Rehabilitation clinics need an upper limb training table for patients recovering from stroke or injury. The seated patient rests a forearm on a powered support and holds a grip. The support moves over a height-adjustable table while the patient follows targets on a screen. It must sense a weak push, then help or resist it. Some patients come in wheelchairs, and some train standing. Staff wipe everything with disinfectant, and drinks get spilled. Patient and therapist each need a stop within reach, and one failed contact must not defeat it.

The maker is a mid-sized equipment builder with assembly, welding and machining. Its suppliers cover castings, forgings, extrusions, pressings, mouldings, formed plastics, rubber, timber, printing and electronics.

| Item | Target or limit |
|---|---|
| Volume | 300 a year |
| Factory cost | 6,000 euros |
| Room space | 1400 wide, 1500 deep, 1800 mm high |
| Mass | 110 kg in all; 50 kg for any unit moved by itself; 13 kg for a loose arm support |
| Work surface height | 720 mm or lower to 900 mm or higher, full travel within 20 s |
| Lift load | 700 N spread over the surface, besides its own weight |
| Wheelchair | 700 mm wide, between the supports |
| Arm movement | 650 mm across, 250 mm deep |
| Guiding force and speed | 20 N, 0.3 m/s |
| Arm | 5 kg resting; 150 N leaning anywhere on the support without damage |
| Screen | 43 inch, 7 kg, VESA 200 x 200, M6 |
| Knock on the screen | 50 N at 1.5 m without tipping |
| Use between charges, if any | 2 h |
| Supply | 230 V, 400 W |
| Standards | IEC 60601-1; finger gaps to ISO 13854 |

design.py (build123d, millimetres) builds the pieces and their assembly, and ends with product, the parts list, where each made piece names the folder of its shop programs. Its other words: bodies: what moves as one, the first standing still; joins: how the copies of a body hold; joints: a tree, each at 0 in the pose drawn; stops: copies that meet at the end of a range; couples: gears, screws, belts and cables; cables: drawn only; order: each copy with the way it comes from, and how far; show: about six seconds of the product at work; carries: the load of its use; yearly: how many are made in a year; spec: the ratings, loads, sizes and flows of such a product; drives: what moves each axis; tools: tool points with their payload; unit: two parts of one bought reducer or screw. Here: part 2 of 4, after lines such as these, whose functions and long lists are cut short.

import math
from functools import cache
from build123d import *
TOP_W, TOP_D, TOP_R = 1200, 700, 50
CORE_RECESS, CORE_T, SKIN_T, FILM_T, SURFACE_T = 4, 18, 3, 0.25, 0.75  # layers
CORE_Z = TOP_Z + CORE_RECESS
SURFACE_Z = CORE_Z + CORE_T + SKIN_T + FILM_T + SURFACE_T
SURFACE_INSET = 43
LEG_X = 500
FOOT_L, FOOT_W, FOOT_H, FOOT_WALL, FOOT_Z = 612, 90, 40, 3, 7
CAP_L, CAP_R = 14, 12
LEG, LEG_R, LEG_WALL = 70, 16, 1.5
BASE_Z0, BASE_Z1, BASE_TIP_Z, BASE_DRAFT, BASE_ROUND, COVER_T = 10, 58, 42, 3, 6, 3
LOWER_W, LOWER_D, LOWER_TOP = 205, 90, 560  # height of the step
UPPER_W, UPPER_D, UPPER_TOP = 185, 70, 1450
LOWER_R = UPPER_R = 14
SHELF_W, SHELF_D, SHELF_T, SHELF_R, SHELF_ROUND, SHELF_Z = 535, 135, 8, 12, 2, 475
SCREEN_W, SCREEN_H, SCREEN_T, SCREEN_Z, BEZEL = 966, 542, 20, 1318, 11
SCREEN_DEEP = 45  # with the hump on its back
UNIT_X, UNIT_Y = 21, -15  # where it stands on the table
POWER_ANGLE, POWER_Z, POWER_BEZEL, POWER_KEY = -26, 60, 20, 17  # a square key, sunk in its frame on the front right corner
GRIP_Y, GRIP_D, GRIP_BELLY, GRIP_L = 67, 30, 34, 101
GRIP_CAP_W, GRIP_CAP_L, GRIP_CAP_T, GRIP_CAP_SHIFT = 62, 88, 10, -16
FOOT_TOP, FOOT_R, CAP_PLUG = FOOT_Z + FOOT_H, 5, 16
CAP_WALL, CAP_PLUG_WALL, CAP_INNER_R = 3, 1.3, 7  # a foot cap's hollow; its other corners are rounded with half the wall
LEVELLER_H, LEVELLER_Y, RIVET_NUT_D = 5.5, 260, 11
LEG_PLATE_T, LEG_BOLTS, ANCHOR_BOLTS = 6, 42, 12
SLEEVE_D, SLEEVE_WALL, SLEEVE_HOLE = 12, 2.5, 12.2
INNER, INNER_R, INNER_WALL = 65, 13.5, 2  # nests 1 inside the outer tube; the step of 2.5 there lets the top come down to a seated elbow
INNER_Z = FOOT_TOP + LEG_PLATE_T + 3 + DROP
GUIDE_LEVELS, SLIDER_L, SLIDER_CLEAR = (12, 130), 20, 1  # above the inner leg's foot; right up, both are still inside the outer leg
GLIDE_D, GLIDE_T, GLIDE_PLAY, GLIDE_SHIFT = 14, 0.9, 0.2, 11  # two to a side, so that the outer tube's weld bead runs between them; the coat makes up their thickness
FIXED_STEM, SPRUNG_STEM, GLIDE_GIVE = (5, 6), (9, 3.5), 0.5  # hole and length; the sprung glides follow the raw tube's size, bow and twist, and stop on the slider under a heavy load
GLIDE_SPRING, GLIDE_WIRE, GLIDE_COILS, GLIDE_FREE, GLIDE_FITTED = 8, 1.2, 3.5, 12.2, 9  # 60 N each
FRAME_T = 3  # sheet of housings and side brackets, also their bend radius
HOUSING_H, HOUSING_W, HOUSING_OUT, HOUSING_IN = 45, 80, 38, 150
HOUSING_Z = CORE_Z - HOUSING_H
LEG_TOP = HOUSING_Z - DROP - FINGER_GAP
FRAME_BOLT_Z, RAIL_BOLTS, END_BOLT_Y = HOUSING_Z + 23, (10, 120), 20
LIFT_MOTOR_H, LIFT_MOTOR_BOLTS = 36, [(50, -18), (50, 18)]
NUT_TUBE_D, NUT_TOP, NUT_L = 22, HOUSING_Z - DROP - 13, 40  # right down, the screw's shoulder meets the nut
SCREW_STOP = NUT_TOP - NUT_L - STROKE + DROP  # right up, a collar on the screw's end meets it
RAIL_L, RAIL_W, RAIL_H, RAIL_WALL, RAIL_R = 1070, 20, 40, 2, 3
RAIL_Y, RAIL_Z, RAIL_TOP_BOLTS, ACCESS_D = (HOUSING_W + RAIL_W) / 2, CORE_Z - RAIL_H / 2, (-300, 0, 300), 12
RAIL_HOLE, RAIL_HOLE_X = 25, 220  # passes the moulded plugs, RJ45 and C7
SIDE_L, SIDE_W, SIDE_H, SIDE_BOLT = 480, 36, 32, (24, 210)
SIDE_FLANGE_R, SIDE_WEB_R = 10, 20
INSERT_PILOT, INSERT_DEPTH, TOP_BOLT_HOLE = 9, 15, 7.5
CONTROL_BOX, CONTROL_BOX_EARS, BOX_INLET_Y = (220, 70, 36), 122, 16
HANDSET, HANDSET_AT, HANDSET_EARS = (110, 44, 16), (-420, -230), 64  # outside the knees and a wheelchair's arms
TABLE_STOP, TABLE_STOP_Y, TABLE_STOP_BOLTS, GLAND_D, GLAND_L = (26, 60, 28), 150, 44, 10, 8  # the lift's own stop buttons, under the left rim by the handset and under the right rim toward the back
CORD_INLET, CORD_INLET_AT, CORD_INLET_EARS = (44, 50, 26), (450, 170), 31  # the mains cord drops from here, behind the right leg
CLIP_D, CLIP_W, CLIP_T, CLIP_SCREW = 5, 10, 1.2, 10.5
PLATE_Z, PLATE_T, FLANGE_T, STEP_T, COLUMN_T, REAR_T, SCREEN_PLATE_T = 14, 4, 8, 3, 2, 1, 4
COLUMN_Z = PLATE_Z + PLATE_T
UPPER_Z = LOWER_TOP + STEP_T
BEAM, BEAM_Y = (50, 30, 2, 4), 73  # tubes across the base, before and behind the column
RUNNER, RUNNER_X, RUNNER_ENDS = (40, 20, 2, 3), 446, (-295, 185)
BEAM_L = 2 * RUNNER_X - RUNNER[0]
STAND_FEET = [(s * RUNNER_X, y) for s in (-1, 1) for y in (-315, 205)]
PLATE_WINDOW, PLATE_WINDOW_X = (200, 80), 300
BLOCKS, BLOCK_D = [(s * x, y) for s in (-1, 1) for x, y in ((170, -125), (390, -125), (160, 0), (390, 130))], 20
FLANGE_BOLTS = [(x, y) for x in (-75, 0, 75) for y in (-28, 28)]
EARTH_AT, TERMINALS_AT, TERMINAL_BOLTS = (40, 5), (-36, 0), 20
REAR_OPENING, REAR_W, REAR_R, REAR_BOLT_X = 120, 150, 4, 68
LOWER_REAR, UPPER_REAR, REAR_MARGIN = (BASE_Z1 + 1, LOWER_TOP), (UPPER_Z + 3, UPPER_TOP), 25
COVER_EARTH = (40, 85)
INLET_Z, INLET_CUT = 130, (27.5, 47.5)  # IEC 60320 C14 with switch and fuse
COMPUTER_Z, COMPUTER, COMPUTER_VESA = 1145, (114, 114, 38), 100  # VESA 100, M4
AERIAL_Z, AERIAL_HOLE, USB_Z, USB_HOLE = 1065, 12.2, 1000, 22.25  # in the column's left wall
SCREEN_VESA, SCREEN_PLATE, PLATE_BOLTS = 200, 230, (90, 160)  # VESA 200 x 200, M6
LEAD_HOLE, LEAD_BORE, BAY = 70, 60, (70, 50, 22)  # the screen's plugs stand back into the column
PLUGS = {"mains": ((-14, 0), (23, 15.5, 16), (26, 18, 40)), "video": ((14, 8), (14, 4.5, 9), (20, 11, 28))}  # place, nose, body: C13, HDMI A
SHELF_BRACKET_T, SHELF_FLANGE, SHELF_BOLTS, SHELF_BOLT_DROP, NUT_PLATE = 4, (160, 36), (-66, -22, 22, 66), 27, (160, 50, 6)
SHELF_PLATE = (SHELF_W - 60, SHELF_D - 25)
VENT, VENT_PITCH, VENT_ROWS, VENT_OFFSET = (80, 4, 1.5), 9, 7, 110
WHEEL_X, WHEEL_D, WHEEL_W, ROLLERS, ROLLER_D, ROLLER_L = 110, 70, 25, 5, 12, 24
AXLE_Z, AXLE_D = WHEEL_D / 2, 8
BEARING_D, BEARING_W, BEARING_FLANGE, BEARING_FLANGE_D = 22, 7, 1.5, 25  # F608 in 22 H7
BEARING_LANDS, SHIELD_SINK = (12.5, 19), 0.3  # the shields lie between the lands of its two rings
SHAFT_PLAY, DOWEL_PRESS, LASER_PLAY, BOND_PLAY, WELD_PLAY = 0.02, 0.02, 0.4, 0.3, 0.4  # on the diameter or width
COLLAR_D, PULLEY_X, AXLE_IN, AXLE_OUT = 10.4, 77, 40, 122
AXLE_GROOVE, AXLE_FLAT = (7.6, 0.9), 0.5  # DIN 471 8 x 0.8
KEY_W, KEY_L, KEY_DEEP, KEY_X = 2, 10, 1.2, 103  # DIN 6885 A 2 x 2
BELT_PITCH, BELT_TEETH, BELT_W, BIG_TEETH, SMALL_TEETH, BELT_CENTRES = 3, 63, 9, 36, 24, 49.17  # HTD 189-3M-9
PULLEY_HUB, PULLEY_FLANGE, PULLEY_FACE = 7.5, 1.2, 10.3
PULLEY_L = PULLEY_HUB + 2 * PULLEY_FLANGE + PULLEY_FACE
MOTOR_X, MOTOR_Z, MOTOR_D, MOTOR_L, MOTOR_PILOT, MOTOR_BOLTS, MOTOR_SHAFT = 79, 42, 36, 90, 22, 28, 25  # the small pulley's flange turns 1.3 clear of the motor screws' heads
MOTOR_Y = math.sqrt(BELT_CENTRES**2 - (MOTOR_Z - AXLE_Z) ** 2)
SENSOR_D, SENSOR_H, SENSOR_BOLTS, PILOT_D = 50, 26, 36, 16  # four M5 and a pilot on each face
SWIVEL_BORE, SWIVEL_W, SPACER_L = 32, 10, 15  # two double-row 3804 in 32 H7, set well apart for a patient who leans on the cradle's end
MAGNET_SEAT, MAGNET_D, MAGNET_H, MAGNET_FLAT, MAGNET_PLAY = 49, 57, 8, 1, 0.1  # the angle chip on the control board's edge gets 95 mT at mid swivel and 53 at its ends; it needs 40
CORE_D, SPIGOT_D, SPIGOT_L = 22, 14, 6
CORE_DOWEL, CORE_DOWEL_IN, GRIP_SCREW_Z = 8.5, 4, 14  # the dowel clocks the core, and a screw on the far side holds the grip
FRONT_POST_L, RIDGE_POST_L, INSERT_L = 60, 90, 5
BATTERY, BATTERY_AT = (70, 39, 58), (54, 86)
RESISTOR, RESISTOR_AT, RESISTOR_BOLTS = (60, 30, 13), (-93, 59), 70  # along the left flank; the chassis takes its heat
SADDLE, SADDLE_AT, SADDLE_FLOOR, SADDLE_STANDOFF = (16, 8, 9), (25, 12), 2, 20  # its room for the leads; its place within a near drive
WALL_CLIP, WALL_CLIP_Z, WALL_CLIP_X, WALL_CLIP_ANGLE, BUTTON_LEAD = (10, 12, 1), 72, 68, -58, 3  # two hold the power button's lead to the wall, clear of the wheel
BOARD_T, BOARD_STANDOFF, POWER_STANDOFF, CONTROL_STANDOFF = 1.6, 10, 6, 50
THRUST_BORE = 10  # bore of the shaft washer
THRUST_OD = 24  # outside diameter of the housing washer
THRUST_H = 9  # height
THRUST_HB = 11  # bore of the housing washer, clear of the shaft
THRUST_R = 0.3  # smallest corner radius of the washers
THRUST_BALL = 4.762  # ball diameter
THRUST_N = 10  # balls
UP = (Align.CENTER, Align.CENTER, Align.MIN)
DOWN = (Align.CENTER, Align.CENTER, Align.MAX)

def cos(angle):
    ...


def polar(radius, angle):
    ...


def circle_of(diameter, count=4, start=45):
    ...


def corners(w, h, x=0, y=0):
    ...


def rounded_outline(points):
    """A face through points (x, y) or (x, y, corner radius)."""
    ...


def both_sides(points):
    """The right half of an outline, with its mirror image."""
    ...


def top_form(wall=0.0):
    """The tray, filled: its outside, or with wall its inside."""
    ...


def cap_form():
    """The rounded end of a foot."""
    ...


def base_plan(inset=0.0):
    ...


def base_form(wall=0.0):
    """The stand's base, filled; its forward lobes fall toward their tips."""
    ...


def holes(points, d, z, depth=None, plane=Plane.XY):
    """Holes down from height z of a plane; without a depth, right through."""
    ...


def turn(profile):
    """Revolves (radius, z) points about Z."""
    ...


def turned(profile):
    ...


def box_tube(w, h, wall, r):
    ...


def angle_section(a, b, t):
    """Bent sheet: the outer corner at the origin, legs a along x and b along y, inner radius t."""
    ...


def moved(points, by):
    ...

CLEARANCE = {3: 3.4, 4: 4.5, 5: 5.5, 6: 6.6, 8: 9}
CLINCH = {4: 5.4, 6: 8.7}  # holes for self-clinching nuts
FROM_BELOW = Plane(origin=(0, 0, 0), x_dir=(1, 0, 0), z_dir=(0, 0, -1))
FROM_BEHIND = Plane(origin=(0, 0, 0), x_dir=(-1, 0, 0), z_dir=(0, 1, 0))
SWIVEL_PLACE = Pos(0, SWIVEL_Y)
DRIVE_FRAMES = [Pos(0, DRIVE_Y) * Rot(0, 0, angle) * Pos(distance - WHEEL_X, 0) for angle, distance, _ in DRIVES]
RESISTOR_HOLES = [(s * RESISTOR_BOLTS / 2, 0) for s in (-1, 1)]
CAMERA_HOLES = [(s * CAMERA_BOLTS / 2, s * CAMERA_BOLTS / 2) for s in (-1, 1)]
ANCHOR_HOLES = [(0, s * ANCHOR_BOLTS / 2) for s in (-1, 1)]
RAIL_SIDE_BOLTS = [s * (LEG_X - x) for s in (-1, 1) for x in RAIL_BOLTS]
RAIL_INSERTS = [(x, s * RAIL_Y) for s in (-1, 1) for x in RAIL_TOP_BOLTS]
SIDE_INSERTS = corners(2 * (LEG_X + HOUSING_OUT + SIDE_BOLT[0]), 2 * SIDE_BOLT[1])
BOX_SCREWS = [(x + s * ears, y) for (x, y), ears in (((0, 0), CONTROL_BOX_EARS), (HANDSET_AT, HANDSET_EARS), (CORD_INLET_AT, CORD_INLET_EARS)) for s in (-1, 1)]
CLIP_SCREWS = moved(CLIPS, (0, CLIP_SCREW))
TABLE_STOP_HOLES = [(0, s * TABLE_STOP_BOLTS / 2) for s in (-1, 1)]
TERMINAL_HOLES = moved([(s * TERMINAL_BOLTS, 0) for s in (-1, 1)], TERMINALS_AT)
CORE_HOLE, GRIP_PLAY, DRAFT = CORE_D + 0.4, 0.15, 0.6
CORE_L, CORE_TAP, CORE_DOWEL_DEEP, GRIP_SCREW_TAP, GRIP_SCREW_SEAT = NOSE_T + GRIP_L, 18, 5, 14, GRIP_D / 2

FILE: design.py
def make_grip():
    """Sleeve and hand plate in one stiff piece; with its screw out it slides off the core, and the pad after it."""
    with BuildPart() as grip:
        with BuildSketch(Plane.XY.offset(GRIP_L)):
            with Locations((0, GRIP_CAP_SHIFT)):
                RectangleRounded(GRIP_CAP_W, GRIP_CAP_L, 14)
        extrude(amount=GRIP_CAP_T)
        fillet(grip.edges().group_by(Axis.Z)[-1], 2)
        fillet(grip.edges().group_by(Axis.Z)[0], 5)
        with BuildSketch(Plane.XZ):
            with BuildLine():
                ThreePointArc((GRIP_D / 2, 0), (GRIP_BELLY / 2, GRIP_L / 2), (GRIP_D / 2, GRIP_L))
                Polyline((GRIP_D / 2, GRIP_L), (0, GRIP_L), (0, 0), (GRIP_D / 2, 0))
            make_face()
        revolve(axis=Axis.Z)
        holes([(0, 0)], CORE_D + 2 * GRIP_PLAY, GRIP_L, GRIP_L)
        holes([(0, 0)], SPIGOT_D + 2 * GRIP_PLAY, GRIP_L + SPIGOT_L, SPIGOT_L)
        with Locations(FROM_BEHIND.location * Pos(0, GRIP_SCREW_Z, GRIP_SCREW_SEAT)):
            CounterSinkHole(CLEARANCE[4] / 2, 1.12 * 4, GRIP_SCREW_SEAT, 90)
            Cylinder(1.12 * 4, GRIP_BELLY - GRIP_D, align=UP, mode=Mode.SUBTRACT)
    return grip.part


# ======== Table
def make_top_skin():
    with BuildPart() as skin:
        add(top_form())
        add(top_form(SKIN_T), mode=Mode.SUBTRACT)
    return skin.part


CORE_INSET, WOOD_PILOT, WOOD_PILOT_DEEP = 8, 2.8, 15


def make_top_core():
    with BuildPart() as core:
        with BuildSketch():
            RectangleRounded(TOP_W - 2 * CORE_INSET, TOP_D - 2 * CORE_INSET, TOP_R - CORE_INSET)
        extrude(amount=CORE_T)
        holes(RAIL_INSERTS + SIDE_INSERTS, INSERT_PILOT, INSERT_DEPTH, INSERT_DEPTH)
        holes(BOX_SCREWS + CLIP_SCREWS, WOOD_PILOT, WOOD_PILOT_DEEP, WOOD_PILOT_DEEP)
    return core.part


def field(thickness):
    with BuildPart() as sheet:
        with BuildSketch():
            RectangleRounded(TOP_W - 2 * SURFACE_INSET, TOP_D - 2 * SURFACE_INSET, TOP_R - SURFACE_INSET + 6)
        extrude(amount=thickness)
    return sheet.part


def make_running_surface():
    """Clear, so that the camera reads the code film under it."""
    return field(SURFACE_T)


def make_code_film():
    """The scale of X, Y and yaw; the eye sees its infrared dots as a pale grey."""
    return field(FILM_T)


FOOT_TUBE_L, ANCHOR_CLEAR, SLEEVE_L = FOOT_L - 2 * CAP_L, 22, FOOT_H - FOOT_WALL


def make_foot():
    with BuildPart() as foot:
        extrude(Plane.XZ * box_tube(FOOT_W, FOOT_H, FOOT_WALL, FOOT_R), amount=FOOT_TUBE_L / 2, both=True)
        holes(corners(LEG_BOLTS, LEG_BOLTS), CLEARANCE[6], 0)
        holes([(0, 0)], ANCHOR_CLEAR, FOOT_H, FOOT_H)
        holes(corners(LEG_BOLTS, LEG_BOLTS), SLEEVE_HOLE, 0, FOOT_H)
        holes([(0, -LEVELLER_Y), (0, LEVELLER_Y)], RIVET_NUT_D, 0, FOOT_H)
    return foot.part


def make_foot_sleeve():
    """Stands against the foot's roof and is welded flush into its floor; a leg's bolt goes through it."""
    with BuildPart() as sleeve:
        Cylinder(SLEEVE_D / 2, SLEEVE_L, align=UP)
        holes([(0, 0)], SLEEVE_D - 2 * SLEEVE_WALL, 0)
    return sleeve.part


def make_foot_cap():
    w, h, r = FOOT_W - 2 * FOOT_WALL - BOND_PLAY, FOOT_H - 2 * FOOT_WALL - BOND_PLAY, FOOT_R - FOOT_WALL
    with BuildPart() as hollow:
        with BuildSketch(Plane.XY.offset(-CAP_PLUG)):
            Rectangle(w - 2 * CAP_PLUG_WALL, h - 2 * CAP_PLUG_WALL)
        extrude(amount=CAP_PLUG + CAP_L - CAP_WALL, taper=DRAFT)
        fillet(hollow.edges().group_by(Axis.Z)[-1].filter_by(Axis.Y), CAP_INNER_R)
        fillet([e for e in hollow.edges() - hollow.edges().group_by(Axis.Z)[0] if abs(e.center().Y) > h / 4], CAP_WALL / 2)
    with BuildPart() as cap:
        add(cap_form())
        with BuildSketch(FROM_BELOW):
            RectangleRounded(w, h, r)
        extrude(amount=CAP_PLUG, taper=DRAFT)
        chamfer(cap.edges().group_by(Axis.Z)[0], 0.4)
        add(hollow.part, mode=Mode.SUBTRACT)
    return cap.part


OUTER_L = LEG_TOP - FOOT_TOP - LEG_PLATE_T


def make_outer_leg():
    with BuildPart() as leg:
        extrude(box_tube(LEG, LEG, LEG_WALL, LEG_R), amount=OUTER_L)
    return leg.part


def make_leg_plate():
    """The tube stands on it; the weld is dressed flush."""
    with BuildPart() as plate:
        with BuildSketch():
            RectangleRounded(LEG, LEG, LEG_R)
        extrude(amount=LEG_PLATE_T)
        holes(corners(LEG_BOLTS, LEG_BOLTS), 6, 0)
        holes(ANCHOR_HOLES, CLEARANCE[4], 0)
    return plate.part


GLIDE_SPOTS = [(s * GLIDE_SHIFT, 0) for s in (-1, 1)]
SPRUNG_SIDES, FIXED_SIDES = [[Rot(0, 0, angle) * Plane.YZ.location for angle in pair] for pair in ((0, 90), (180, 270))]
INNER_BORE, OUTER_BORE = INNER - 2 * INNER_WALL, LEG - 2 * LEG_WALL
SLIDER_FACE, SLIDER_HOLE, SLIDER_LEAD = INNER_BORE / 2 - SLIDER_CLEAR, NUT_TUBE_D + 1.5, 0.5
SPRUNG_T = OUTER_BORE / 2 - SLIDER_FACE - GLIDE_GIVE
SPRING_POCKET = SPRUNG_STEM[1] - GLIDE_GIVE + GLIDE_FITTED


def make_inner_leg():
    """The heads of the fixed glides lie on two of its walls, and the sprung glides pass through the other two."""
    spots = [p for z in GUIDE_LEVELS for p in moved(GLIDE_SPOTS, (0, z))]
    with BuildPart() as leg:
        extrude(box_tube(INNER, INNER, INNER_WALL, INNER_R), amount=HOUSING_Z - INNER_Z)
        for sides, d in ((FIXED_SIDES, FIXED_STEM[0]), (SPRUNG_SIDES, GLIDE_D)):
            for side in sides:
                holes(spots, d, INNER / 2, 2 * INNER_WALL, Plane(side))
    return leg.part


def slider_outline():
    """It lies on the inner leg's two fixed walls and stands clear of the others, one of which has the weld bead."""
    with BuildSketch(mode=Mode.PRIVATE) as outline:
        with Locations((-SLIDER_CLEAR / 2, -SLIDER_CLEAR / 2)):
            RectangleRounded(INNER_BORE - SLIDER_CLEAR, INNER_BORE - SLIDER_CLEAR, INNER_R)
    return outline.sketch


def make_leg_slider():
    """Hangs in the inner leg on the glides' stems; it seats their springs and steadies the nut tube."""
    with BuildPart() as slider:
        extrude(slider_outline(), amount=SLIDER_L / 2, both=True)
        chamfer(slider.edges().group_by(Axis.Z)[0] + slider.edges().group_by(Axis.Z)[-1], SLIDER_LEAD)
        holes([(0, 0)], SLIDER_HOLE, 0)
        for side in FIXED_SIDES:
            holes(GLIDE_SPOTS, FIXED_STEM[0], INNER_BORE / 2, FIXED_STEM[1], Plane(side))
        for side in SPRUNG_SIDES:
            holes(GLIDE_SPOTS, SPRUNG_STEM[0], SLIDER_FACE, SPRING_POCKET, Plane(side))
    return slider.part


def glide(head, hole, stem, wall):
    """A greased button, cored out to an even wall; its head stands on z = 0."""
    r, s, lead = (GLIDE_D - GLIDE_PLAY) / 2, (hole - GLIDE_PLAY) / 2, head / 3
    return turned([(0, head - wall), (s - wall - 0.1, head - wall), (s - wall, -stem), (s - 0.1, -stem), (s, 0), (r, 0), (r, head - lead), (r - lead, head), (0, head)])


def make_fixed_glide():
    return glide(GLIDE_T, *FIXED_STEM, 1.2)


def make_sprung_glide():
    return glide(SPRUNG_T, *SPRUNG_STEM, 2)


def make_glide_spring():
    with BuildPart() as spring:
        Cylinder(GLIDE_SPRING / 2, GLIDE_FITTED, align=UP)
        holes([(0, 0)], GLIDE_SPRING - 2 * GLIDE_WIRE, 0)
    return spring.part


THRUST_HOLE = 13


def make_motor_housing():
    """x runs from the leg toward the table's middle."""
    t, w, bolt_z = FRAME_T, HOUSING_W / 2, FRAME_BOLT_Z - HOUSING_Z
    channel = both_sides([(w, 0, 2 * t), (w, HOUSING_H), (w - t, HOUSING_H), (w - t, t, t)])
    with BuildPart() as housing:
        extrude(Plane.YZ.offset(2 * t + 1 - HOUSING_OUT) * rounded_outline(channel), amount=HOUSING_IN + HOUSING_OUT - 2 * t - 1)
        extrude(Plane.XZ * Pos(-HOUSING_OUT, 0) * angle_section(4 * t, HOUSING_H, t), amount=w - 2 * t - 1, both=True)
        holes([(0, 0)], THRUST_HOLE, 0)
        holes(LIFT_MOTOR_BOLTS, CLEARANCE[4], 0)
        holes([(x, bolt_z) for x in RAIL_BOLTS], CLINCH[6], 0, plane=Plane.XZ)
        holes([(s * END_BOLT_Y, bolt_z) for s in (-1, 1)], CLINCH[6], 0, plane=Plane.YZ)
    return housing.part


RAIL_BOLT_Z = FRAME_BOLT_Z - RAIL_Z


def make_rail():
    """Its -y wall lies on the motor housings; the screws go in through the larger holes."""
    side, top = [(x, RAIL_BOLT_Z) for x in RAIL_SIDE_BOLTS], [(x, 0) for x in RAIL_TOP_BOLTS]
    with BuildPart() as rail:
        extrude(Plane.YZ * box_tube(RAIL_W, RAIL_H, RAIL_WALL, RAIL_R), amount=RAIL_L / 2, both=True)
        holes(side, CLEARANCE[6], 0, plane=Plane.XZ)
        holes(side, ACCESS_D, 0, RAIL_W, Plane.XZ)
        holes(top, TOP_BOLT_HOLE, 0)
        holes(top, ACCESS_D, 0, RAIL_H)
        holes([(RAIL_HOLE_X, 0)], RAIL_HOLE, 0, plane=Plane.XZ)
    return rail.part


def make_side_bracket():
    with BuildPart() as bracket:
        extrude(Plane.XZ * angle_section(SIDE_W, -SIDE_H, FRAME_T), amount=SIDE_L / 2, both=True)
        fillet(bracket.edges().filter_by(Axis.Z).group_by(Axis.X)[-1], SIDE_FLANGE_R)
        fillet(bracket.edges().filter_by(Axis.X).group_by(Axis.Z)[0], SIDE_WEB_R)
        holes([(SIDE_BOLT[0], s * SIDE_BOLT[1]) for s in (-1, 1)], TOP_BOLT_HOLE, 0)
        holes([(s * END_BOLT_Y, FRAME_BOLT_Z - CORE_Z) for s in (-1, 1)], CLEARANCE[6], 0, plane=Plane.YZ)
        holes([(TABLE_STOP_Y + y, FRAME_BOLT_Z - CORE_Z) for _, y in TABLE_STOP_HOLES], CLEARANCE[4], 0, plane=Plane.YZ)  # each bracket carries a stop button
        holes([(TABLE_STOP_Y, FRAME_BOLT_Z - CORE_Z)], GLAND_D + 1, 0, plane=Plane.YZ)
    return bracket.part


# ======== Screen stand
COLUMN_GAP, BLOCK_L, BLOCK_PILOT = 2, BASE_Z1 - COVER_T - COLUMN_Z, 3.3


def make_base_cover():
    with BuildPart() as cover:
        add(base_form())
        add(base_form(COVER_T), mode=Mode.SUBTRACT)
        with BuildSketch():
            RectangleRounded(LOWER_W + 2 * COLUMN_GAP, LOWER_D + 2 * COLUMN_GAP, LOWER_R + COLUMN_GAP)
        extrude(amount=BASE_Z1, mode=Mode.SUBTRACT)
    return cover.part


def make_base_plate():
    with BuildPart() as plate:
        with BuildSketch():
            add(base_plan(COVER_T + 3))
            with Locations((-PLATE_WINDOW_X, 0), (PLATE_WINDOW_X, 0)):
                RectangleRounded(*PLATE_WINDOW, 20, mode=Mode.SUBTRACT)
        extrude(amount=PLATE_T)
        holes(STAND_FEET, RIVET_NUT_D, 0)
        holes(FLANGE_BOLTS, CLEARANCE[8], 0)
        holes(BLOCKS, CLEARANCE[5], 0)
    return plate.part


def make_base_beam():
    with BuildPart() as beam:
        extrude(Plane.YZ * box_tube(*BEAM), amount=BEAM_L / 2, both=True)
    return beam.part


def make_base_runner():
    with BuildPart() as runner:
        extrude(FROM_BEHIND.offset(RUNNER_ENDS[0]) * box_tube(*RUNNER), amount=RUNNER_ENDS[1] - RUNNER_ENDS[0])
    return runner.part


def make_cover_block():
    with BuildPart() as block:
        Cylinder(BLOCK_D / 2, BLOCK_L, align=UP)
        holes([(0, 0)], BLOCK_PILOT, 0)
    return block.part


def make_column_flange():
    """Welded from above, through the column's open back."""
    with BuildPart() as flange:
        with BuildSketch():
            RectangleRounded(LOWER_W - 2 * COLUMN_T - WELD_PLAY, LOWER_D - 2 * COLUMN_T - WELD_PLAY, LOWER_R - COLUMN_T)
        extrude(amount=FLANGE_T)
        holes(FLANGE_BOLTS, 8, 0)
        holes([EARTH_AT], 4, 0)
        holes(TERMINAL_HOLES, 3, 0)
    return flange.part


def rear_bolts(ends):
    low, high = ends[0] + REAR_MARGIN, ends[1] - REAR_MARGIN
    return [(s * REAR_BOLT_X, z) for z in (low, (low + high) / 2, high) for s in (-1, 1)]


def column_section(w, d, r):
    """Open at the back."""
    with BuildSketch(mode=Mode.PRIVATE) as section:
        add(box_tube(w, d, COLUMN_T, r))
        Rectangle(REAR_OPENING, d, align=(Align.CENTER, Align.MIN), mode=Mode.SUBTRACT)
    return section.sketch


SHELF_HOLES = [(x, SHELF_Z - SHELF_BOLT_DROP) for x in SHELF_BOLTS]


def make_lower_column():
    """z is the height above the floor, as in the pieces that follow."""
    with BuildPart() as column:
        extrude(Pos(0, 0, COLUMN_Z) * column_section(LOWER_W, LOWER_D, LOWER_R), amount=LOWER_TOP - COLUMN_Z)
        holes(rear_bolts(LOWER_REAR), CLINCH[4], 0, LOWER_D, Plane.XZ)
        holes(SHELF_HOLES, CLEARANCE[5], LOWER_D, LOWER_D, Plane.XZ)
    return column.part

def make_upper_column():
    with BuildPart() as column:
        extrude(Pos(0, 0, UPPER_Z) * column_section(UPPER_W, UPPER_D, UPPER_R), amount=UPPER_TOP - UPPER_Z)
        holes(rear_bolts(UPPER_REAR), CLINCH[4], 0, UPPER_D, Plane.XZ)
        for points, d in ((corners(COMPUTER_VESA, COMPUTER_VESA, y=COMPUTER_Z), CLEARANCE[4]), (corners(*PLATE_BOLTS, y=SCREEN_Z), CLEARANCE[4]), ([(0, SCREEN_Z)], LEAD_HOLE)):
            holes(points, d, UPPER_D, UPPER_D, Plane.XZ)
        for z, d in ((AERIAL_Z, AERIAL_HOLE), (USB_Z, USB_HOLE)):
            holes([(0, z)], d, 0, UPPER_W, Plane.YZ)
    return column.part


def make_step_plate():
    with BuildPart() as plate:
        with BuildSketch():
            RectangleRounded(LOWER_W, LOWER_D, LOWER_R)
            RectangleRounded(REAR_OPENING, UPPER_D - 20, 10, mode=Mode.SUBTRACT)
        extrude(amount=STEP_T)
    return plate.part


def make_column_cap():
    with BuildPart() as cap:
        with BuildSketch():
            RectangleRounded(UPPER_W, UPPER_D, UPPER_R)
        extrude(amount=COLUMN_T)
    return cap.part


def rear_cover(ends, openings, studs=()):
    """Flat, with y the height above the floor."""
    with BuildPart() as cover:
        with BuildSketch():
            with Locations((0, sum(ends) / 2)):
                RectangleRounded(REAR_W, ends[1] - ends[0], REAR_R)
            for y, w, h, r in openings:
                with Locations((0, y)):
                    RectangleRounded(w, h, r, mode=Mode.SUBTRACT)
        extrude(amount=REAR_T)
        holes(rear_bolts(ends), 5, 0)
        if studs:
            holes(studs, CLEARANCE[4], 0)
    return cover.part


def make_lower_cover():
    return rear_cover(LOWER_REAR, [(INLET_Z, *INLET_CUT, 1)], [COVER_EARTH])


def make_upper_cover():
    return rear_cover(UPPER_REAR, [(COMPUTER_Z + s * (VENT_OFFSET - k * VENT_PITCH), *VENT) for s in (-1, 1) for k in range(VENT_ROWS)])


def make_screen_plate():
    with BuildPart() as plate:
        with BuildSketch():
            RectangleRounded(SCREEN_PLATE, SCREEN_PLATE, 12)
        extrude(amount=SCREEN_PLATE_T)
        holes(corners(SCREEN_VESA, SCREEN_VESA), CLEARANCE[6], 0)
        holes(corners(*PLATE_BOLTS), 4, 0)
        holes([(0, 0)], LEAD_HOLE + 12, 0)
    return plate.part


def make_shelf():
    """Its top at z = 0, its back on the column at y = 0."""
    with BuildPart() as shelf:
        with BuildSketch():
            RectangleRounded(SHELF_W, SHELF_D, SHELF_R, align=(Align.CENTER, Align.MAX))
        extrude(amount=-SHELF_T)
        fillet(shelf.edges().group_by(Axis.Z)[-1], SHELF_ROUND)
    return shelf.part


def make_shelf_bracket():
    """Carries the shelf out to its ends; its top at z = 0."""
    t, (wide, deep) = SHELF_BRACKET_T, SHELF_FLANGE
    with BuildPart() as bracket:
        with BuildSketch():
            RectangleRounded(*SHELF_PLATE, SHELF_R, align=(Align.CENTER, Align.MAX))
            Rectangle(wide + 2 * t, 3 * t, align=(Align.CENTER, Align.MAX), mode=Mode.SUBTRACT)
        extrude(amount=-t)
        extrude(Plane.YZ * angle_section(-4 * t, -deep, t), amount=wide / 2, both=True)
        holes([(x, SHELF_T - SHELF_BOLT_DROP) for x in SHELF_BOLTS], CLEARANCE[5], 0, plane=Plane.XZ)
    return bracket.part


def make_nut_plate():
    """Stands inside the column, and takes the shelf's load out to its corners."""
    with BuildPart() as plate:
        with BuildSketch():
            RectangleRounded(*NUT_PLATE[:2], 4)
        extrude(amount=NUT_PLATE[2])
        holes([(x, 0) for x in SHELF_BOLTS], 5, 0)
    return plate.part


# ======== Standard parts; a screw's origin is under its head, or on top of a countersunk one, and its shank points to -z
SOCKET_AF = {2.2: 1.5, 3: 2, 4: 2.5, 5: 3, 6: 4, 8: 5}


def screw(d, length, head, key=None, point=0.12):
    """head: the outline from the shank's top to the axis."""
    top = head[-1][1]
    with BuildPart() as part:
        turn([(0, -length), (d / 2 - point * d, -length), (d / 2, point * d * (1 if point < 0.3 else 2.4) - length), *head])
        with BuildSketch(Plane.XY.offset(top)):
            RegularPolygon((key or SOCKET_AF.get(d, 2.5)) / 2, 6, major_radius=False)
        extrude(amount=-0.4 * d, mode=Mode.SUBTRACT)
    return part.part


@cache
def make_cap_screw(d, length):  # ISO 4762
    r, key = {3: (2.75, 2.5), 4: (3.5, 3), 5: (4.25, 4), 6: (5, 5)}[d]
    return screw(d, length, [(d / 2, 0), (r, 0), (r, 0.9 * d), (r - 0.1 * d, d), (0, d)], key)


@cache
def make_button_screw(d, length):  # ISO 7380
    r, k = {3: 2.85, 4: 3.8, 5: 4.75, 6: 5.25, 8: 7}[d], 0.55 * d
    return screw(d, length, [(d / 2, 0), (r, 0), (r, 0.15 * k), (0.8 * r, 0.65 * k), (0.45 * r, k), (0, k)])


@cache
def make_countersunk_screw(d, length):  # ISO 10642
    return screw(d, length, [(d / 2, -0.62 * d), (1.12 * d, 0), (0, 0)])


@cache
def make_tapping_screw(d, length):
    r = 0.95 * d
    return screw(d, length, [(d / 2, 0), (r, 0), (r, 0.45 * d), (0.65 * r, 0.8 * d), (0, 0.8 * d)], point=0.4)


@cache
def make_ring(bore, d, length):
    """Washers, inserts and plain rings, standing on z = 0."""
    with BuildPart() as ring:
        Cylinder(d / 2, length, align=UP)
        holes([(0, 0)], bore, 0)
    return ring.part


@cache
def make_clinch_nut(d):
    r, h = {4: (3.95, 2), 6: (5.5, 4)}[d]
    return turned([(d / 2, -0.9), (CLINCH[d] / 2, -0.9), (CLINCH[d] / 2, 0), (r, 0), (r, h), (d / 2, h)])


def make_shell_insert():
    return turned([(1.5, -INSERT_L), (2, -INSERT_L), (2, 0), (1.5, 0)])


def make_earth_nut():  # ISO 4032 M4
    with BuildPart() as nut:
        with BuildSketch():
            RegularPolygon(3.5, 6, major_radius=False)
        extrude(amount=3.2)
        holes([(0, 0)], 4, 0)
    return nut.part


@cache
def make_dowel(d, length):  # ISO 2338
    return turned([(0, 0), (d / 2 - 0.3, 0), (d / 2, 0.5), (d / 2, length - 0.5), (d / 2 - 0.3, length), (0, length)])


STUD_L = 6


def standoff_tap(length):
    return min(8, length - 1)


@cache
def make_standoff(length):
    """M3, 5.5 across flats; the stud points to -z."""
    with BuildPart() as standoff:
        with BuildSketch():
            RegularPolygon(2.75, 6, major_radius=False)
        extrude(amount=length)
        Cylinder(1.5, STUD_L, align=DOWN)
        holes([(0, 0)], 3, length, standoff_tap(length))
    return standoff.part


def make_circlip(groove, t, b, lug, hole, gap, side=1):
    """DIN 471 on a shaft, or with side = -1 DIN 472 in a bore."""
    r = groove / 2
    eye = r + side * lug / 2
    spread = math.degrees((gap + lug) / 2 / eye)
    eyes = [polar(eye, -90 + s * spread) for s in (-1, 1)]
    with BuildPart() as clip:
        with BuildSketch():
            Circle(max(r, r + side * 0.8 * b))
            Circle(min(r, r + side * 0.8 * b), mode=Mode.SUBTRACT)
            with Locations(*eyes):
                Circle(lug / 2 - 0.1)
                Circle(hole / 2, mode=Mode.SUBTRACT)
            Rectangle(gap + 0.6, groove, align=(Align.CENTER, Align.MAX), mode=Mode.SUBTRACT)
        extrude(amount=t)
    return clip.part


def make_key():
    with BuildPart() as key:
        with BuildSketch():
            SlotOverall(KEY_L, KEY_W)
        extrude(amount=KEY_W)
    return key.part


def make_axle_bearing_outer():
    r, flange, land, shield = BEARING_D / 2, BEARING_FLANGE_D / 2, BEARING_LANDS[1] / 2, BEARING_LANDS[0] / 2 + 0.05
    low, high = -BEARING_FLANGE, BEARING_W - BEARING_FLANGE
    return turned([(land, low), (flange, low), (flange, 0), (r, 0), (r, high), (land, high),
                   (land, high - SHIELD_SINK), (shield, high - SHIELD_SINK), (shield, low + SHIELD_SINK), (land, low + SHIELD_SINK)])


BALL_ROWS, BALL_TRACK = (3, 7), 2


def ball_tracks(land, floor, width):
    return [(r, z + s * width / 2) for z in BALL_ROWS for r, s in ((land, -1), (floor, -1), (floor, 1), (land, 1))]


def make_swivel_bearing_outer():
    """With its seals and its two rows of balls."""
    return turned([(14.1, 0), (16, 0), (16, SWIVEL_W), (14.1, SWIVEL_W), (14.1, SWIVEL_W - 0.3), (11.95, SWIVEL_W - 0.3), *ball_tracks(11.95, 11.35, BALL_TRACK)[::-1], (11.95, 0.3), (14.1, 0.3)])


def make_swivel_bearing_inner():
    return turned([(10, 0), (11.9, 0), *ball_tracks(11.9, 11.3, BALL_TRACK + 0.04), (11.9, SWIVEL_W), (10, SWIVEL_W)])


# ======== Bought units of the mobile unit
ROLLER_AXIS, ROLLER_ROW, ROLLER_PIN = (WHEEL_D - ROLLER_D) / 2, WHEEL_W / 4, 3
ROLLER_PLACES = [Rot(0, 0, 180 / ROLLERS * k) * Pos(ROLLER_AXIS, 0, ROLLER_ROW * (-1) ** k) * Rot(90, 0, 0) for k in range(2 * ROLLERS)]
WHEEL_BOSS = WHEEL_X - WHEEL_W / 2 - PULLEY_X - PULLEY_L


def make_wheel_hub():
    """Two five-pointed hub halves that trap the rollers' pins."""
    with BuildPart() as hub:
        Cylinder(WHEEL_D / 2 - 1.5, WHEEL_W)
        chamfer(hub.edges().filter_by(GeomType.CIRCLE), 2)
        with Locations(*[place * Pos(5, 0, 0) for place in ROLLER_PLACES]):
            Box(ROLLER_D + 11, WHEEL_W / 2 + 0.2, ROLLER_L + 0.4, mode=Mode.SUBTRACT)
        with Locations(*ROLLER_PLACES):
            Cylinder(ROLLER_PIN / 2, ROLLER_L + 2)
        with Locations((0, 0, -WHEEL_W / 2)):
            Cylinder(7, WHEEL_BOSS, align=DOWN)
        holes([(0, 0)], AXLE_D, 0)
        Box(AXLE_D / 2 + 1, KEY_W, 2 * WHEEL_W, align=(Align.MAX, Align.CENTER, Align.CENTER), mode=Mode.SUBTRACT)
    return hub.part


def make_roller():
    """Its barrel lies on the wheel's circle."""
    h, bore = ROLLER_L / 2, ROLLER_PIN / 2 + 0.04
    end = math.sqrt((WHEEL_D / 2) ** 2 - h**2) - ROLLER_AXIS
    with BuildPart() as roller:
        with BuildSketch(Plane.XZ):
            with BuildLine():
                ThreePointArc((end, -h), (ROLLER_D / 2, 0), (end, h))
                Polyline((end, h), (bore, h), (bore, -h), (end, -h))
            make_face()
        revolve(axis=Axis.Z)
    return roller.part


def pitch_radius(teeth):
    return teeth * BELT_PITCH / (2 * math.pi)


BELT_LAND, BELT_BACK, BELT_TOOTH = 0.38, 0.8, [(0.4, 1.1), (0.8, 0.6), (1.0, 0)]
BELT_TILT = math.asin((pitch_radius(BIG_TEETH) - pitch_radius(SMALL_TEETH)) / BELT_CENTRES)
BELT_RUN = BELT_CENTRES * math.cos(BELT_TILT)
BELT_TURN = math.degrees(math.atan2(MOTOR_Y, AXLE_Z - MOTOR_Z))
BELT_PHASE = (math.pi / 2 - BELT_TILT + math.radians(BELT_TURN)) * pitch_radius(BIG_TEETH) % BELT_PITCH  # the large pulley stands with a set screw up
SMALL_TURN = BELT_TURN + math.degrees(math.pi / 2 - BELT_TILT - (BELT_PHASE - BELT_RUN) % BELT_PITCH / pitch_radius(SMALL_TEETH))


def belt_point(s, h):
    """s along the pitch line from where it leaves the large pulley, h outside it."""
    r1, r2, a = pitch_radius(BIG_TEETH), pitch_radius(SMALL_TEETH), BELT_TILT
    s, wrap = s % (BELT_TEETH * BELT_PITCH), r2 * (math.pi - 2 * a)
    if s < BELT_RUN:
        return (r1 + h) * math.sin(a) + s * math.cos(a), (r1 + h) * math.cos(a) - s * math.sin(a)
    if s < BELT_RUN + wrap:
        t = math.pi / 2 - a - (s - BELT_RUN) / r2
        return BELT_CENTRES + (r2 + h) * math.cos(t), (r2 + h) * math.sin(t)
    s -= BELT_RUN + wrap
    if s < BELT_RUN:
        return BELT_CENTRES + (r2 + h) * math.sin(a) - s * math.cos(a), -(r2 + h) * math.cos(a) - s * math.sin(a)
    t = a - math.pi / 2 - (s - BELT_RUN) / r1
    return (r1 + h) * math.cos(t), (r1 + h) * math.sin(t)


def make_belt():
    tooth = [(-u, h) for u, h in BELT_TOOTH[::-1]] + BELT_TOOTH
    inside = [belt_point(BELT_PHASE + k * BELT_PITCH + u, -BELT_LAND - h) for k in range(BELT_TEETH) for u, h in tooth]
    (x1, y1), (x2, y2) = belt_point(0, BELT_BACK), belt_point(BELT_RUN, BELT_BACK)
    with BuildPart() as belt:
        with BuildSketch():
            with BuildLine():
                Line((x1, y1), (x2, y2))
                ThreePointArc((x2, y2), (BELT_CENTRES + pitch_radius(SMALL_TEETH) + BELT_BACK, 0), (x2, -y2))
                Line((x2, -y2), (x1, -y1))
                ThreePointArc((x1, -y1), (-pitch_radius(BIG_TEETH) - BELT_BACK, 0), (x1, y1))
            make_face()
            Polygon(*inside[::-1], align=None, mode=Mode.SUBTRACT)
        extrude(amount=BELT_W / 2, both=True)
    return belt.part


def make_pulley(teeth):
    """HTD 3M; the hub's end lies on z = 0."""
    r, pitch = pitch_radius(teeth) - BELT_LAND - 0.02, 360 / teeth
    groove = [(-1.08, 0), (-0.9, 0.8), (-0.5, 1.28), (0.5, 1.28), (0.9, 0.8), (1.08, 0)]
    with BuildPart() as pulley:
        Cylinder(8, PULLEY_HUB, align=UP)
        with Locations((0, 0, PULLEY_HUB), (0, 0, PULLEY_L - PULLEY_FLANGE)):
            Cylinder(r + 2.1, PULLEY_FLANGE, align=UP)
        with BuildSketch(Plane.XY.offset(PULLEY_HUB + PULLEY_FLANGE)):
            Polygon(*[polar(r - h, k * pitch + math.degrees(u / r)) for k in range(teeth) for u, h in groove], align=None)
        extrude(amount=PULLEY_FACE)
        holes([(0, 0)], AXLE_D, 0)
        holes([(0, PULLEY_HUB / 2)], 4, 9, 9, Plane.YZ)
    return pulley.part


def make_set_screw(length=4):  # ISO 4026 M4
    return screw(4, length, [(2, 0), (0, 0)], 2)


def make_gear_motor():
    """Gearhead, brushless motor and encoder: pilot 22, four M3 on 28."""
    r = MOTOR_D / 2
    with BuildPart() as motor:
        turn([(0, -MOTOR_L), (r - 3, -MOTOR_L), (r - 1, 2 - MOTOR_L), (r - 1, 11 - MOTOR_L), (r, 11 - MOTOR_L), (r, -35), (r - 1, -35), (r - 1, -33), (r, -33), (r, -0.5), (r - 0.5, 0),
              (MOTOR_PILOT / 2, 0), (MOTOR_PILOT / 2, 2), (AXLE_D / 2 + 0.03, 2), (AXLE_D / 2 + 0.03, -12), (0, -12)])
        holes(circle_of(MOTOR_BOLTS), 3, 0, 7)
    return motor.part


def make_motor_shaft():
    with BuildPart() as shaft:
        turn([(0, -11.95), (AXLE_D / 2, -11.95), (AXLE_D / 2, MOTOR_SHAFT - 0.5), (AXLE_D / 2 - 0.5, MOTOR_SHAFT), (0, MOTOR_SHAFT)])
        with Locations((AXLE_D / 2 - AXLE_FLAT, 0, 8)):
            Box(2, AXLE_D, MOTOR_SHAFT, align=(Align.MIN, Align.CENTER, Align.MIN), mode=Mode.SUBTRACT)
    return shaft.part


SENSOR_TAP = 11


def make_force_sensor():
    r, p = SENSOR_D / 2, PILOT_D / 2 - 0.01
    with BuildPart() as sensor:
        turn([(0, -2), (p, -2), (p, 0), (r, 0), (r, 12), (r - 2, 12), (r - 2, 14), (r, 14), (r, SENSOR_H), (p, SENSOR_H), (p, SENSOR_H + 2), (0, SENSOR_H + 2)])
        holes(circle_of(SENSOR_BOLTS), 5, SENSOR_H, SENSOR_TAP)
        holes(circle_of(SENSOR_BOLTS), 5, SENSOR_TAP, SENSOR_TAP)
    return sensor.part


def block(size, r, align=UP):
    with BuildPart() as part:
        Box(*size, align=align)
        fillet(part.edges().filter_by(Axis.Z), r)
    return part.part


def make_battery():
    with BuildPart() as pack:
        Box(*BATTERY, align=UP)
        fillet(pack.edges().filter_by(Axis.X), 5)
    return pack.part


def make_camera():
    with BuildPart() as camera:
        add(block((32, 32, BOARD_T), 2))
        with Locations((0, 0, BOARD_T)):
            Box(12, 6, 5, align=UP)  # socket
        turn([(0, 0), (12, 0), (12, -4), (8, -4), (8, -12), (7, -12), (7, -20), (0, -20)])  # ring of lamps and lens
        holes(CAMERA_HOLES, 2.4, 0)
    return camera.part


def make_stop_body():
    with BuildPart() as body:
        turn([(0, -9.5), (8, -9.5), (8, 0), (10, 0), (10, 5, 1.2), (6.7, 5), (6.7, 0), (0, 0)])
    return body.part


def make_stop_head():
    return turned([(0, 4.2), (6.6, 4.2), (6.6, 11), (12, 11, 1.5), (12, 25, 4), (0, 25)])


def make_stop_contacts():
    with BuildPart() as contacts:
        with Locations((0, 0, -9.5)):
            Box(18, 18, 18.5, align=DOWN)
        with Locations(*[(x, y, -28) for x, y in corners(9, 12)]):
            Box(2.8, 0.5, 6, align=DOWN)
    return contacts.part


def make_panel_nut(d, across, thick):
    with BuildPart() as nut:
        with BuildSketch():
            RegularPolygon(across / 2, 6, major_radius=False)
        extrude(amount=-thick)
        holes([(0, 0)], d, 0)
    return nut.part


def make_power_button_body():
    """Short, with flying leads, so that it stays clear of the wheel behind it."""
    with BuildPart() as body:
        turn([(0, -15), (7, -15), (7, -12), (8, -12), (8, 0), (0, 0)])
        add(block((POWER_BEZEL, POWER_BEZEL, 3.2), 1.5))
        with Locations((0, 0, 0.3)):
            Box(POWER_KEY + 0.4, POWER_KEY + 0.4, 3, align=UP, mode=Mode.SUBTRACT)
        holes([(0, 0)], 12.1, 1, 5)
    return body.part


def make_power_button():
    with BuildPart() as key:
        add(Pos(0, 0, 1.8) * block((POWER_KEY, POWER_KEY, 0.8), 0.8))
        turn([(0, -2.4), (6, -2.4), (6, 1.8), (0, 1.8)])
    return key.part


GX_FRONT, GX_BACK, GX_CUP, GX_PINS = 9.5, 6.5, 3.5, circle_of(5.4, 3, 180)  # GX12-3


def make_charge_socket():
    """Its flange lies on z = 0, inside the wall; a key lets in only the plug of its own charger."""
    with BuildPart() as socket:
        turn([(0, -GX_BACK), (6, -GX_BACK), (6, -2), (7.5, -2), (7.5, 0), (6, 0), (6, GX_FRONT - 0.4), (5.6, GX_FRONT), (4.8, GX_FRONT), (4.8, 1), (0, 1)])
        with Locations((4.8, 0, 1)):
            Box(1.6, 1.4, GX_FRONT - 2, align=UP)
        with Locations(*[(x, y, -GX_BACK - GX_CUP) for x, y in GX_PINS]):
            Cylinder(0.5, GX_CUP + GX_BACK + GX_FRONT - 2, align=UP)
    return socket.part


def make_swivel_magnet():
    """Magnetised square to the flat in its bore."""
    with BuildPart() as magnet:
        with BuildSketch():
            Circle(MAGNET_D / 2)
            with BuildSketch(mode=Mode.SUBTRACT):
                Circle((MAGNET_SEAT + MAGNET_PLAY) / 2)
                split(bisect_by=Plane((0, MAGNET_FLAT - (MAGNET_SEAT + MAGNET_PLAY) / 2, 0), z_dir=(0, 1, 0)))
        extrude(amount=MAGNET_H)
    return magnet.part


def make_brake_resistor():
    with BuildPart() as resistor:
        Box(*RESISTOR, align=UP)
        chamfer(resistor.edges().filter_by(Axis.X).group_by(Axis.Z)[-1], 2)
        add(block((RESISTOR_BOLTS + 10, 12, 2), 2))
        holes(RESISTOR_HOLES, CLEARANCE[3], 0)
    return resistor.part


def make_wire_saddle():
    """The leads are pushed in from above, between its two lips."""
    (wide, long, high), t, mouth = SADDLE, 1.2, 2
    w, top = wide / 2, SADDLE_FLOOR + high
    side = [(w + t, 0), (w + t, top + t, 2 * t), (mouth / 2 + t, top + t), (mouth / 2, top), (w, top, t), (w, SADDLE_FLOOR, t)]
    with BuildPart() as saddle:
        extrude(Plane.XZ * rounded_outline([(-w - t, 0), *side, *[(-p[0], *p[1:]) for p in side[:0:-1]]]), amount=long / 2, both=True)
        holes([(0, 0)], 3.2, SADDLE_FLOOR, SADDLE_FLOOR)
        holes([(0, 0)], 6.4, top + t, t)
    return saddle.part


def make_wall_clip():
    """Its lead runs along y; its mouth looks up, toward -x."""
    long, wide, t = WALL_CLIP
    with BuildPart() as clip:
        Box(wide, long, t, align=UP)
        with BuildSketch(Plane.XZ):
            with Locations((0, t + BUTTON_LEAD / 2 + 0.1)):
                Circle(BUTTON_LEAD / 2 + 0.1 + 0.8)
                Circle(BUTTON_LEAD / 2 + 0.1, mode=Mode.SUBTRACT)
                Rectangle(wide, 0.7 * BUTTON_LEAD, align=(Align.MAX, Align.CENTER), mode=Mode.SUBTRACT)
        extrude(amount=long / 4, both=True)
    return clip.part


# ======== Bought units of table and stand
LEVELLER_STEM, RIVET_NUT_FLANGE, RIVET_NUT_L = 20, FOOT_Z - LEVELLER_H, 15
HEX_AF, GEARBOX_HUB = 7, 18


def make_leveller():
    return turned([(0, 0), (20, 0), (20, LEVELLER_H, 2), (4, LEVELLER_H), (4, LEVELLER_H + LEVELLER_STEM), (0, LEVELLER_H + LEVELLER_STEM)])


def make_rivet_nut():
    return turned([(4, -RIVET_NUT_FLANGE), (7.5, -RIVET_NUT_FLANGE), (7.5, 0), (RIVET_NUT_D / 2, 0), (RIVET_NUT_D / 2, RIVET_NUT_L), (4, RIVET_NUT_L)])


def make_lift_motor():
    with BuildPart() as motor:
        add(Pos(17, 0, 0) * block((86, 56, LIFT_MOTOR_H), 16))
        with Locations((100, 10, LIFT_MOTOR_H / 2)):
            Cylinder(LIFT_MOTOR_H / 2 - 1, 84, rotation=(0, 90, 0))
        holes([(0, 0)], GEARBOX_HUB + 0.06, 0)
        holes([(0, 0)], 40, 24, 12)  # room of the worm wheel
        holes(LIFT_MOTOR_BOLTS, 4, 10, 10)
    return motor.part


def make_lift_motor_hub():
    with BuildPart() as hub:
        turn([(0, 0.5), (GEARBOX_HUB / 2, 0.5), (GEARBOX_HUB / 2, 12.05), (19, 12.05), (19, 23.95), (GEARBOX_HUB / 2, 23.95), (GEARBOX_HUB / 2, LIFT_MOTOR_H + 0.3), (0, LIFT_MOTOR_H + 0.3)])
        with BuildSketch():
            RegularPolygon(HEX_AF / 2 + 0.02, 6, major_radius=False)
        extrude(amount=2 * LIFT_MOTOR_H, mode=Mode.SUBTRACT)
    return hub.part


LIFT_CLIP_Z, THRUST_Z = HOUSING_Z + FRAME_T + LIFT_MOTOR_H + 0.3, HOUSING_Z - THRUST_H


def make_lift_screw():
    """z is the height above the floor, as in the nut tube."""
    with BuildPart() as spindle:
        turn([(0, SCREW_STOP - 5), (9, SCREW_STOP - 5), (9, SCREW_STOP), (6, SCREW_STOP), (6, THRUST_Z - 4), (10, THRUST_Z - 4), (10, THRUST_Z), (5, THRUST_Z), (5, HOUSING_Z + 2), (3.5, HOUSING_Z + 2), (3.5, LIFT_CLIP_Z),
              (3, LIFT_CLIP_Z), (3, LIFT_CLIP_Z + 0.75), (3.5, LIFT_CLIP_Z + 0.75), (3.5, LIFT_CLIP_Z + 2.5), (0, LIFT_CLIP_Z + 2.5)])
        with BuildSketch(Plane.XY.offset(HOUSING_Z + 2)):
            RegularPolygon(HEX_AF / 2, 6, major_radius=False)
        extrude(amount=LIFT_CLIP_Z - HOUSING_Z - 3)
    return spindle.part


def make_lift_nut_tube():
    r, z = NUT_TUBE_D / 2, FOOT_TOP + LEG_PLATE_T
    with BuildPart() as tube:
        turn([(0, z), (r, z), (r, NUT_TOP), (6.05, NUT_TOP), (6.05, NUT_TOP - NUT_L), (r - 1.2, NUT_TOP - NUT_L), (r - 1.2, z + 16), (0, z + 16)])
        holes(ANCHOR_HOLES, 4, z + 12, 12)
    return tube.part


def thrust_helper(bore, outside):
    with BuildPart() as washer:
        Cylinder(outside / 2, (THRUST_H - 0.55 * THRUST_BALL) / 2, align=(Align.CENTER, Align.CENTER, Align.MIN))
        Cylinder(bore / 2, THRUST_H, mode=Mode.SUBTRACT)
        fillet(washer.edges().filter_by(GeomType.CIRCLE).group_by(Axis.Z)[0], THRUST_R)
        with Locations((0, 0, THRUST_H / 2 + 0.02 * THRUST_BALL - 0.02)):
            Torus((THRUST_BORE + THRUST_OD) / 4, 0.52 * THRUST_BALL, mode=Mode.SUBTRACT)  # the groove that the balls run in
    return washer.part


def make_thrust_housing_washer():
    return thrust_helper(THRUST_HB, THRUST_OD)


def make_thrust_balls():
    with BuildPart() as balls:
        Cylinder((THRUST_BORE + THRUST_OD) / 4 + 0.58 * THRUST_BALL, 0.35 * THRUST_BALL)  # the cage
        Cylinder((THRUST_BORE + THRUST_OD) / 4 - 0.58 * THRUST_BALL, THRUST_H, mode=Mode.SUBTRACT)
        with PolarLocations((THRUST_BORE + THRUST_OD) / 4, THRUST_N):
            Sphere(THRUST_BALL / 2)
    return Pos(0, 0, THRUST_H / 2) * balls.part


def make_thrust_shaft_washer():
    return Location((0, 0, THRUST_H), (180, 0, 0)) * thrust_helper(THRUST_BORE, THRUST_OD - 0.2)


def make_e_clip():  # DIN 6799 6
    with BuildPart() as clip:
        add(make_ring(6, 12, 0.7))
        Box(5.3, 12, 2, align=(Align.CENTER, Align.MAX, Align.CENTER), mode=Mode.SUBTRACT)
    return clip.part


def eared_box(size, ears):
    """Hangs under z = 0 by two ears."""
    with BuildPart() as box:
        add(block(size, 6, DOWN))
        add(block((2 * ears + 14, 18, 3), 4, DOWN))
        holes([(-ears, 0), (ears, 0)], 4.5, 0)
    return box.part


C7_NOSE, C7_BODY = (16, 8, 12), (20, 12, 30)  # IEC 60320 C7
PLUG_GRIP = 0.04
BOX_INLET = Pos(CONTROL_BOX[0] / 2, BOX_INLET_Y, RAIL_Z - CORE_Z) * Rot(0, -90, 0) * Rot(0, 0, 90)


def make_plug(nose, body):
    """Its nose points up from z = 0."""
    with BuildPart() as plug:
        add(block((nose[0] + PLUG_GRIP, nose[1] + PLUG_GRIP, nose[2]), 1.5))
        add(block(body, 3, DOWN))
    return plug.part


def make_control_box():
    with BuildPart() as box:
        add(eared_box(CONTROL_BOX, CONTROL_BOX_EARS))
        add(BOX_INLET * block(C7_NOSE, 1.5), mode=Mode.SUBTRACT)  # mains inlet, in its end
    return box.part


def make_cord_inlet():
    with BuildPart() as inlet:
        add(eared_box(CORD_INLET, CORD_INLET_EARS))
        with Locations((0, CORD_INLET[1] / 2, -CORD_INLET[2] / 2)):
            Box(24, 32, 16, mode=Mode.SUBTRACT)  # IEC 60320 C18
            with Locations((-7, -16, 0), (7, -16, 0)):
                Box(2, 13, 4, align=(Align.CENTER, Align.MIN, Align.CENTER))
    return inlet.part


def make_cable_clip():
    """The cable runs along y above x = 0."""
    r, bend, end = (CLIP_D + CLIP_T) / 2, 1 + CLIP_T / 2, CLIP_SCREW + CLIP_W / 2
    loop_z, leg_z = r + CLIP_T / 2, 1.5 * CLIP_T + 0.2
    fall = math.degrees(math.asin((loop_z - leg_z - bend) / (r + bend)))
    x = (r + bend) * cos(fall)
    with BuildPart() as clip:
        with BuildLine(Plane.XZ) as path:
            Line((end, CLIP_T / 2), (0, CLIP_T / 2))
            CenterArc((0, loop_z), r, -90, -270 - fall)
            CenterArc((x, leg_z + bend), bend, 180 - fall, 90 + fall)
            Line((x, leg_z), (end, leg_z))
        with BuildSketch(Plane((end, 0, CLIP_T / 2), (0, 1, 0), (-1, 0, 0))):
            Rectangle(CLIP_W, CLIP_T)
        sweep(path=path.line)
        holes([(CLIP_SCREW, 0)], 4.4, 0)
        fillet(clip.edges().filter_by(Axis.Z).group_by(Axis.X)[-1], 0.4 * CLIP_W)
    return clip.part


TABLE_STOP_TAP = 8


def make_table_stop_box():
    """Its back lies on z = 0, and its lead leaves there through a gland."""
    with BuildPart() as box:
        add(block(TABLE_STOP, 4))
        with Locations((0, 0, TABLE_STOP[2])):
            add(turned([(6.7, 0), (10, 0), (10, 5, 1.2), (6.7, 5)]))
        Cylinder(GLAND_D / 2, GLAND_L, align=DOWN)
        holes(TABLE_STOP_HOLES, 4, TABLE_STOP_TAP, TABLE_STOP_TAP)
    return box.part


def make_handset():
    with BuildPart() as handset:
        add(eared_box(HANDSET, HANDSET_EARS))
        with Locations(*[(x, -HANDSET[1] / 2, -HANDSET[2] / 2) for x in (-15, 15)]):
            Box(20, 3, 9)  # up and down keys
    return handset.part


PANEL_DEEP, PANEL_T, PANEL_LAP, SCREEN_TAP, SCREEN_BOSS = 4, 2.5, 5, 12, 1


def make_screen():
    """Its back on z = 0, the display toward +z; VESA 200 x 200."""
    with BuildPart() as screen:
        with BuildSketch(Plane.XY.offset(SCREEN_BOSS)):
            RectangleRounded(SCREEN_W - 300, SCREEN_H - 180, 30)
        with BuildSketch(Plane.XY.offset(SCREEN_DEEP - SCREEN_T)):
            RectangleRounded(SCREEN_W - 160, SCREEN_H - 90, 40)
        loft()
        with BuildSketch(Plane.XY.offset(SCREEN_DEEP - SCREEN_T)):
            RectangleRounded(SCREEN_W, SCREEN_H, 5)
        extrude(amount=SCREEN_T)
        with Locations((0, 0, SCREEN_DEEP)):
            Box(SCREEN_W - 2 * BEZEL, SCREEN_H - 2 * BEZEL, PANEL_DEEP, align=DOWN, mode=Mode.SUBTRACT)
        with Locations((0, 0, SCREEN_DEEP - PANEL_DEEP)):  # the bezel laps over the panel
            Box(SCREEN_W - 2 * BEZEL + 2 * PANEL_LAP + 3, SCREEN_H - 2 * BEZEL + 2 * PANEL_LAP + 3, PANEL_T + 0.4, align=UP, mode=Mode.SUBTRACT)
        with Locations(*corners(SCREEN_VESA, SCREEN_VESA)):
            Cylinder(10, SCREEN_BOSS, align=UP)
        Box(*BAY, align=UP, mode=Mode.SUBTRACT)  # bay of its sockets
        for place, nose, _ in PLUGS.values():
            add(Pos(*place, BAY[2]) * block(nose, 1.5), mode=Mode.SUBTRACT)
        holes(corners(SCREEN_VESA, SCREEN_VESA), 6, SCREEN_TAP, SCREEN_TAP)
    return screen.part


def make_screen_panel():
    with BuildPart() as panel:
        Box(SCREEN_W - 2 * BEZEL + 2 * PANEL_LAP, SCREEN_H - 2 * BEZEL + 2 * PANEL_LAP, PANEL_T, align=UP)
    return panel.part


def make_computer():
    with BuildPart() as computer:
        add(block(COMPUTER, 6))
        holes(corners(COMPUTER_VESA, COMPUTER_VESA), 4, 8, 8)
    return computer.part


def make_aerial():
    return turned([(0, -12), (6, -12), (6, 0), (15, 0), (15, 10, 7), (0, 10)])


def make_usb_socket():
    with BuildPart() as socket:
        turn([(0, -22), (11, -22), (11, 0), (13, 0), (13, 2, 1), (0, 2)])
        with Locations((0, 0, 2)):
            Box(12.5, 5.1, 9, align=DOWN, mode=Mode.SUBTRACT)  # USB A
    return socket.part


def make_inlet():
    with BuildPart() as inlet:
        add(block((31, 51.5, 3), 2))
        add(block((INLET_CUT[0] - 0.3, INLET_CUT[1] - 0.3, 30), 2, DOWN))
        for s in (-1, 1):  # snaps
            extrude(Plane.XZ * rounded_outline([(s * 13, -REAR_T), (s * 14.3, -REAR_T), (s * 13, -9)]), amount=5, both=True)
        with Locations((0, -8, 3)):
            Box(23, 16, 16, align=DOWN, mode=Mode.SUBTRACT)
        with Locations((-7, -7, -13), (7, -7, -13), (0, -11, -13)):
            Box(2, 4, 13, align=UP)
        with Locations((0, 14, 3)):
            Box(19, 12, 3, align=UP)  # rocker
        with Locations((-7, -7, -30), (7, -7, -30), (0, -15, -30)):
            Box(0.8, 4.8, 8, align=DOWN)
    return inlet.part


def make_terminal_block():
    with BuildPart() as terminals:
        add(block((30, 22, 18), 2))
        add(block((2 * TERMINAL_BOLTS + 8, 10, 3), 2))
        add(Pos(0, 16, 0) * block((30, 14, 18), 2))  # cord grip
        holes([(-TERMINAL_BOLTS, 0), (TERMINAL_BOLTS, 0)], 3.4, 0)
    return terminals.part

def make_earth_tag():
    with BuildPart() as tag:
        add(make_ring(4.3, 9, 0.8))
        with Locations((-3.5, 0, 0)):
            Box(6, 4, 0.8, align=(Align.MAX, Align.CENTER, Align.MIN))
        with Locations((-9, 0, 0)):
            Box(10, 6, 5, align=(Align.MAX, Align.CENTER, Align.MIN))
    return tag.part


def make_grommet(hole, bore, outside, flange, wall=2):
    """The panel reaches down from z = 0."""
    with BuildPart() as grommet:
        with Locations((0, 0, flange / 2), (0, 0, -wall - flange / 2)):
            Cylinder(outside / 2, flange)
        fillet(grommet.edges(), 0.4 * flange)
        Cylinder(hole / 2, wall, align=DOWN)
        holes([(0, 0)], bore, 0)
        fillet([e for e in grommet.edges().filter_by(GeomType.CIRCLE) if abs(e.radius - bore / 2) < 0.01], 0.2 * flange)
    return grommet.part


# ======== Places
UNIT = Pos(UNIT_X, UNIT_Y, SURFACE_Z)
MODULES, SWIVEL_AXIS = [UNIT * place for place in DRIVE_FRAMES], UNIT * SWIVEL_PLACE
LEGS = [Pos(-LEG_X, 0), Pos(LEG_X, 0) * Rot(0, 0, 180)]
SLIDERS = [leg * Pos(0, 0, INNER_Z + z) for leg in LEGS for z in GUIDE_LEVELS]
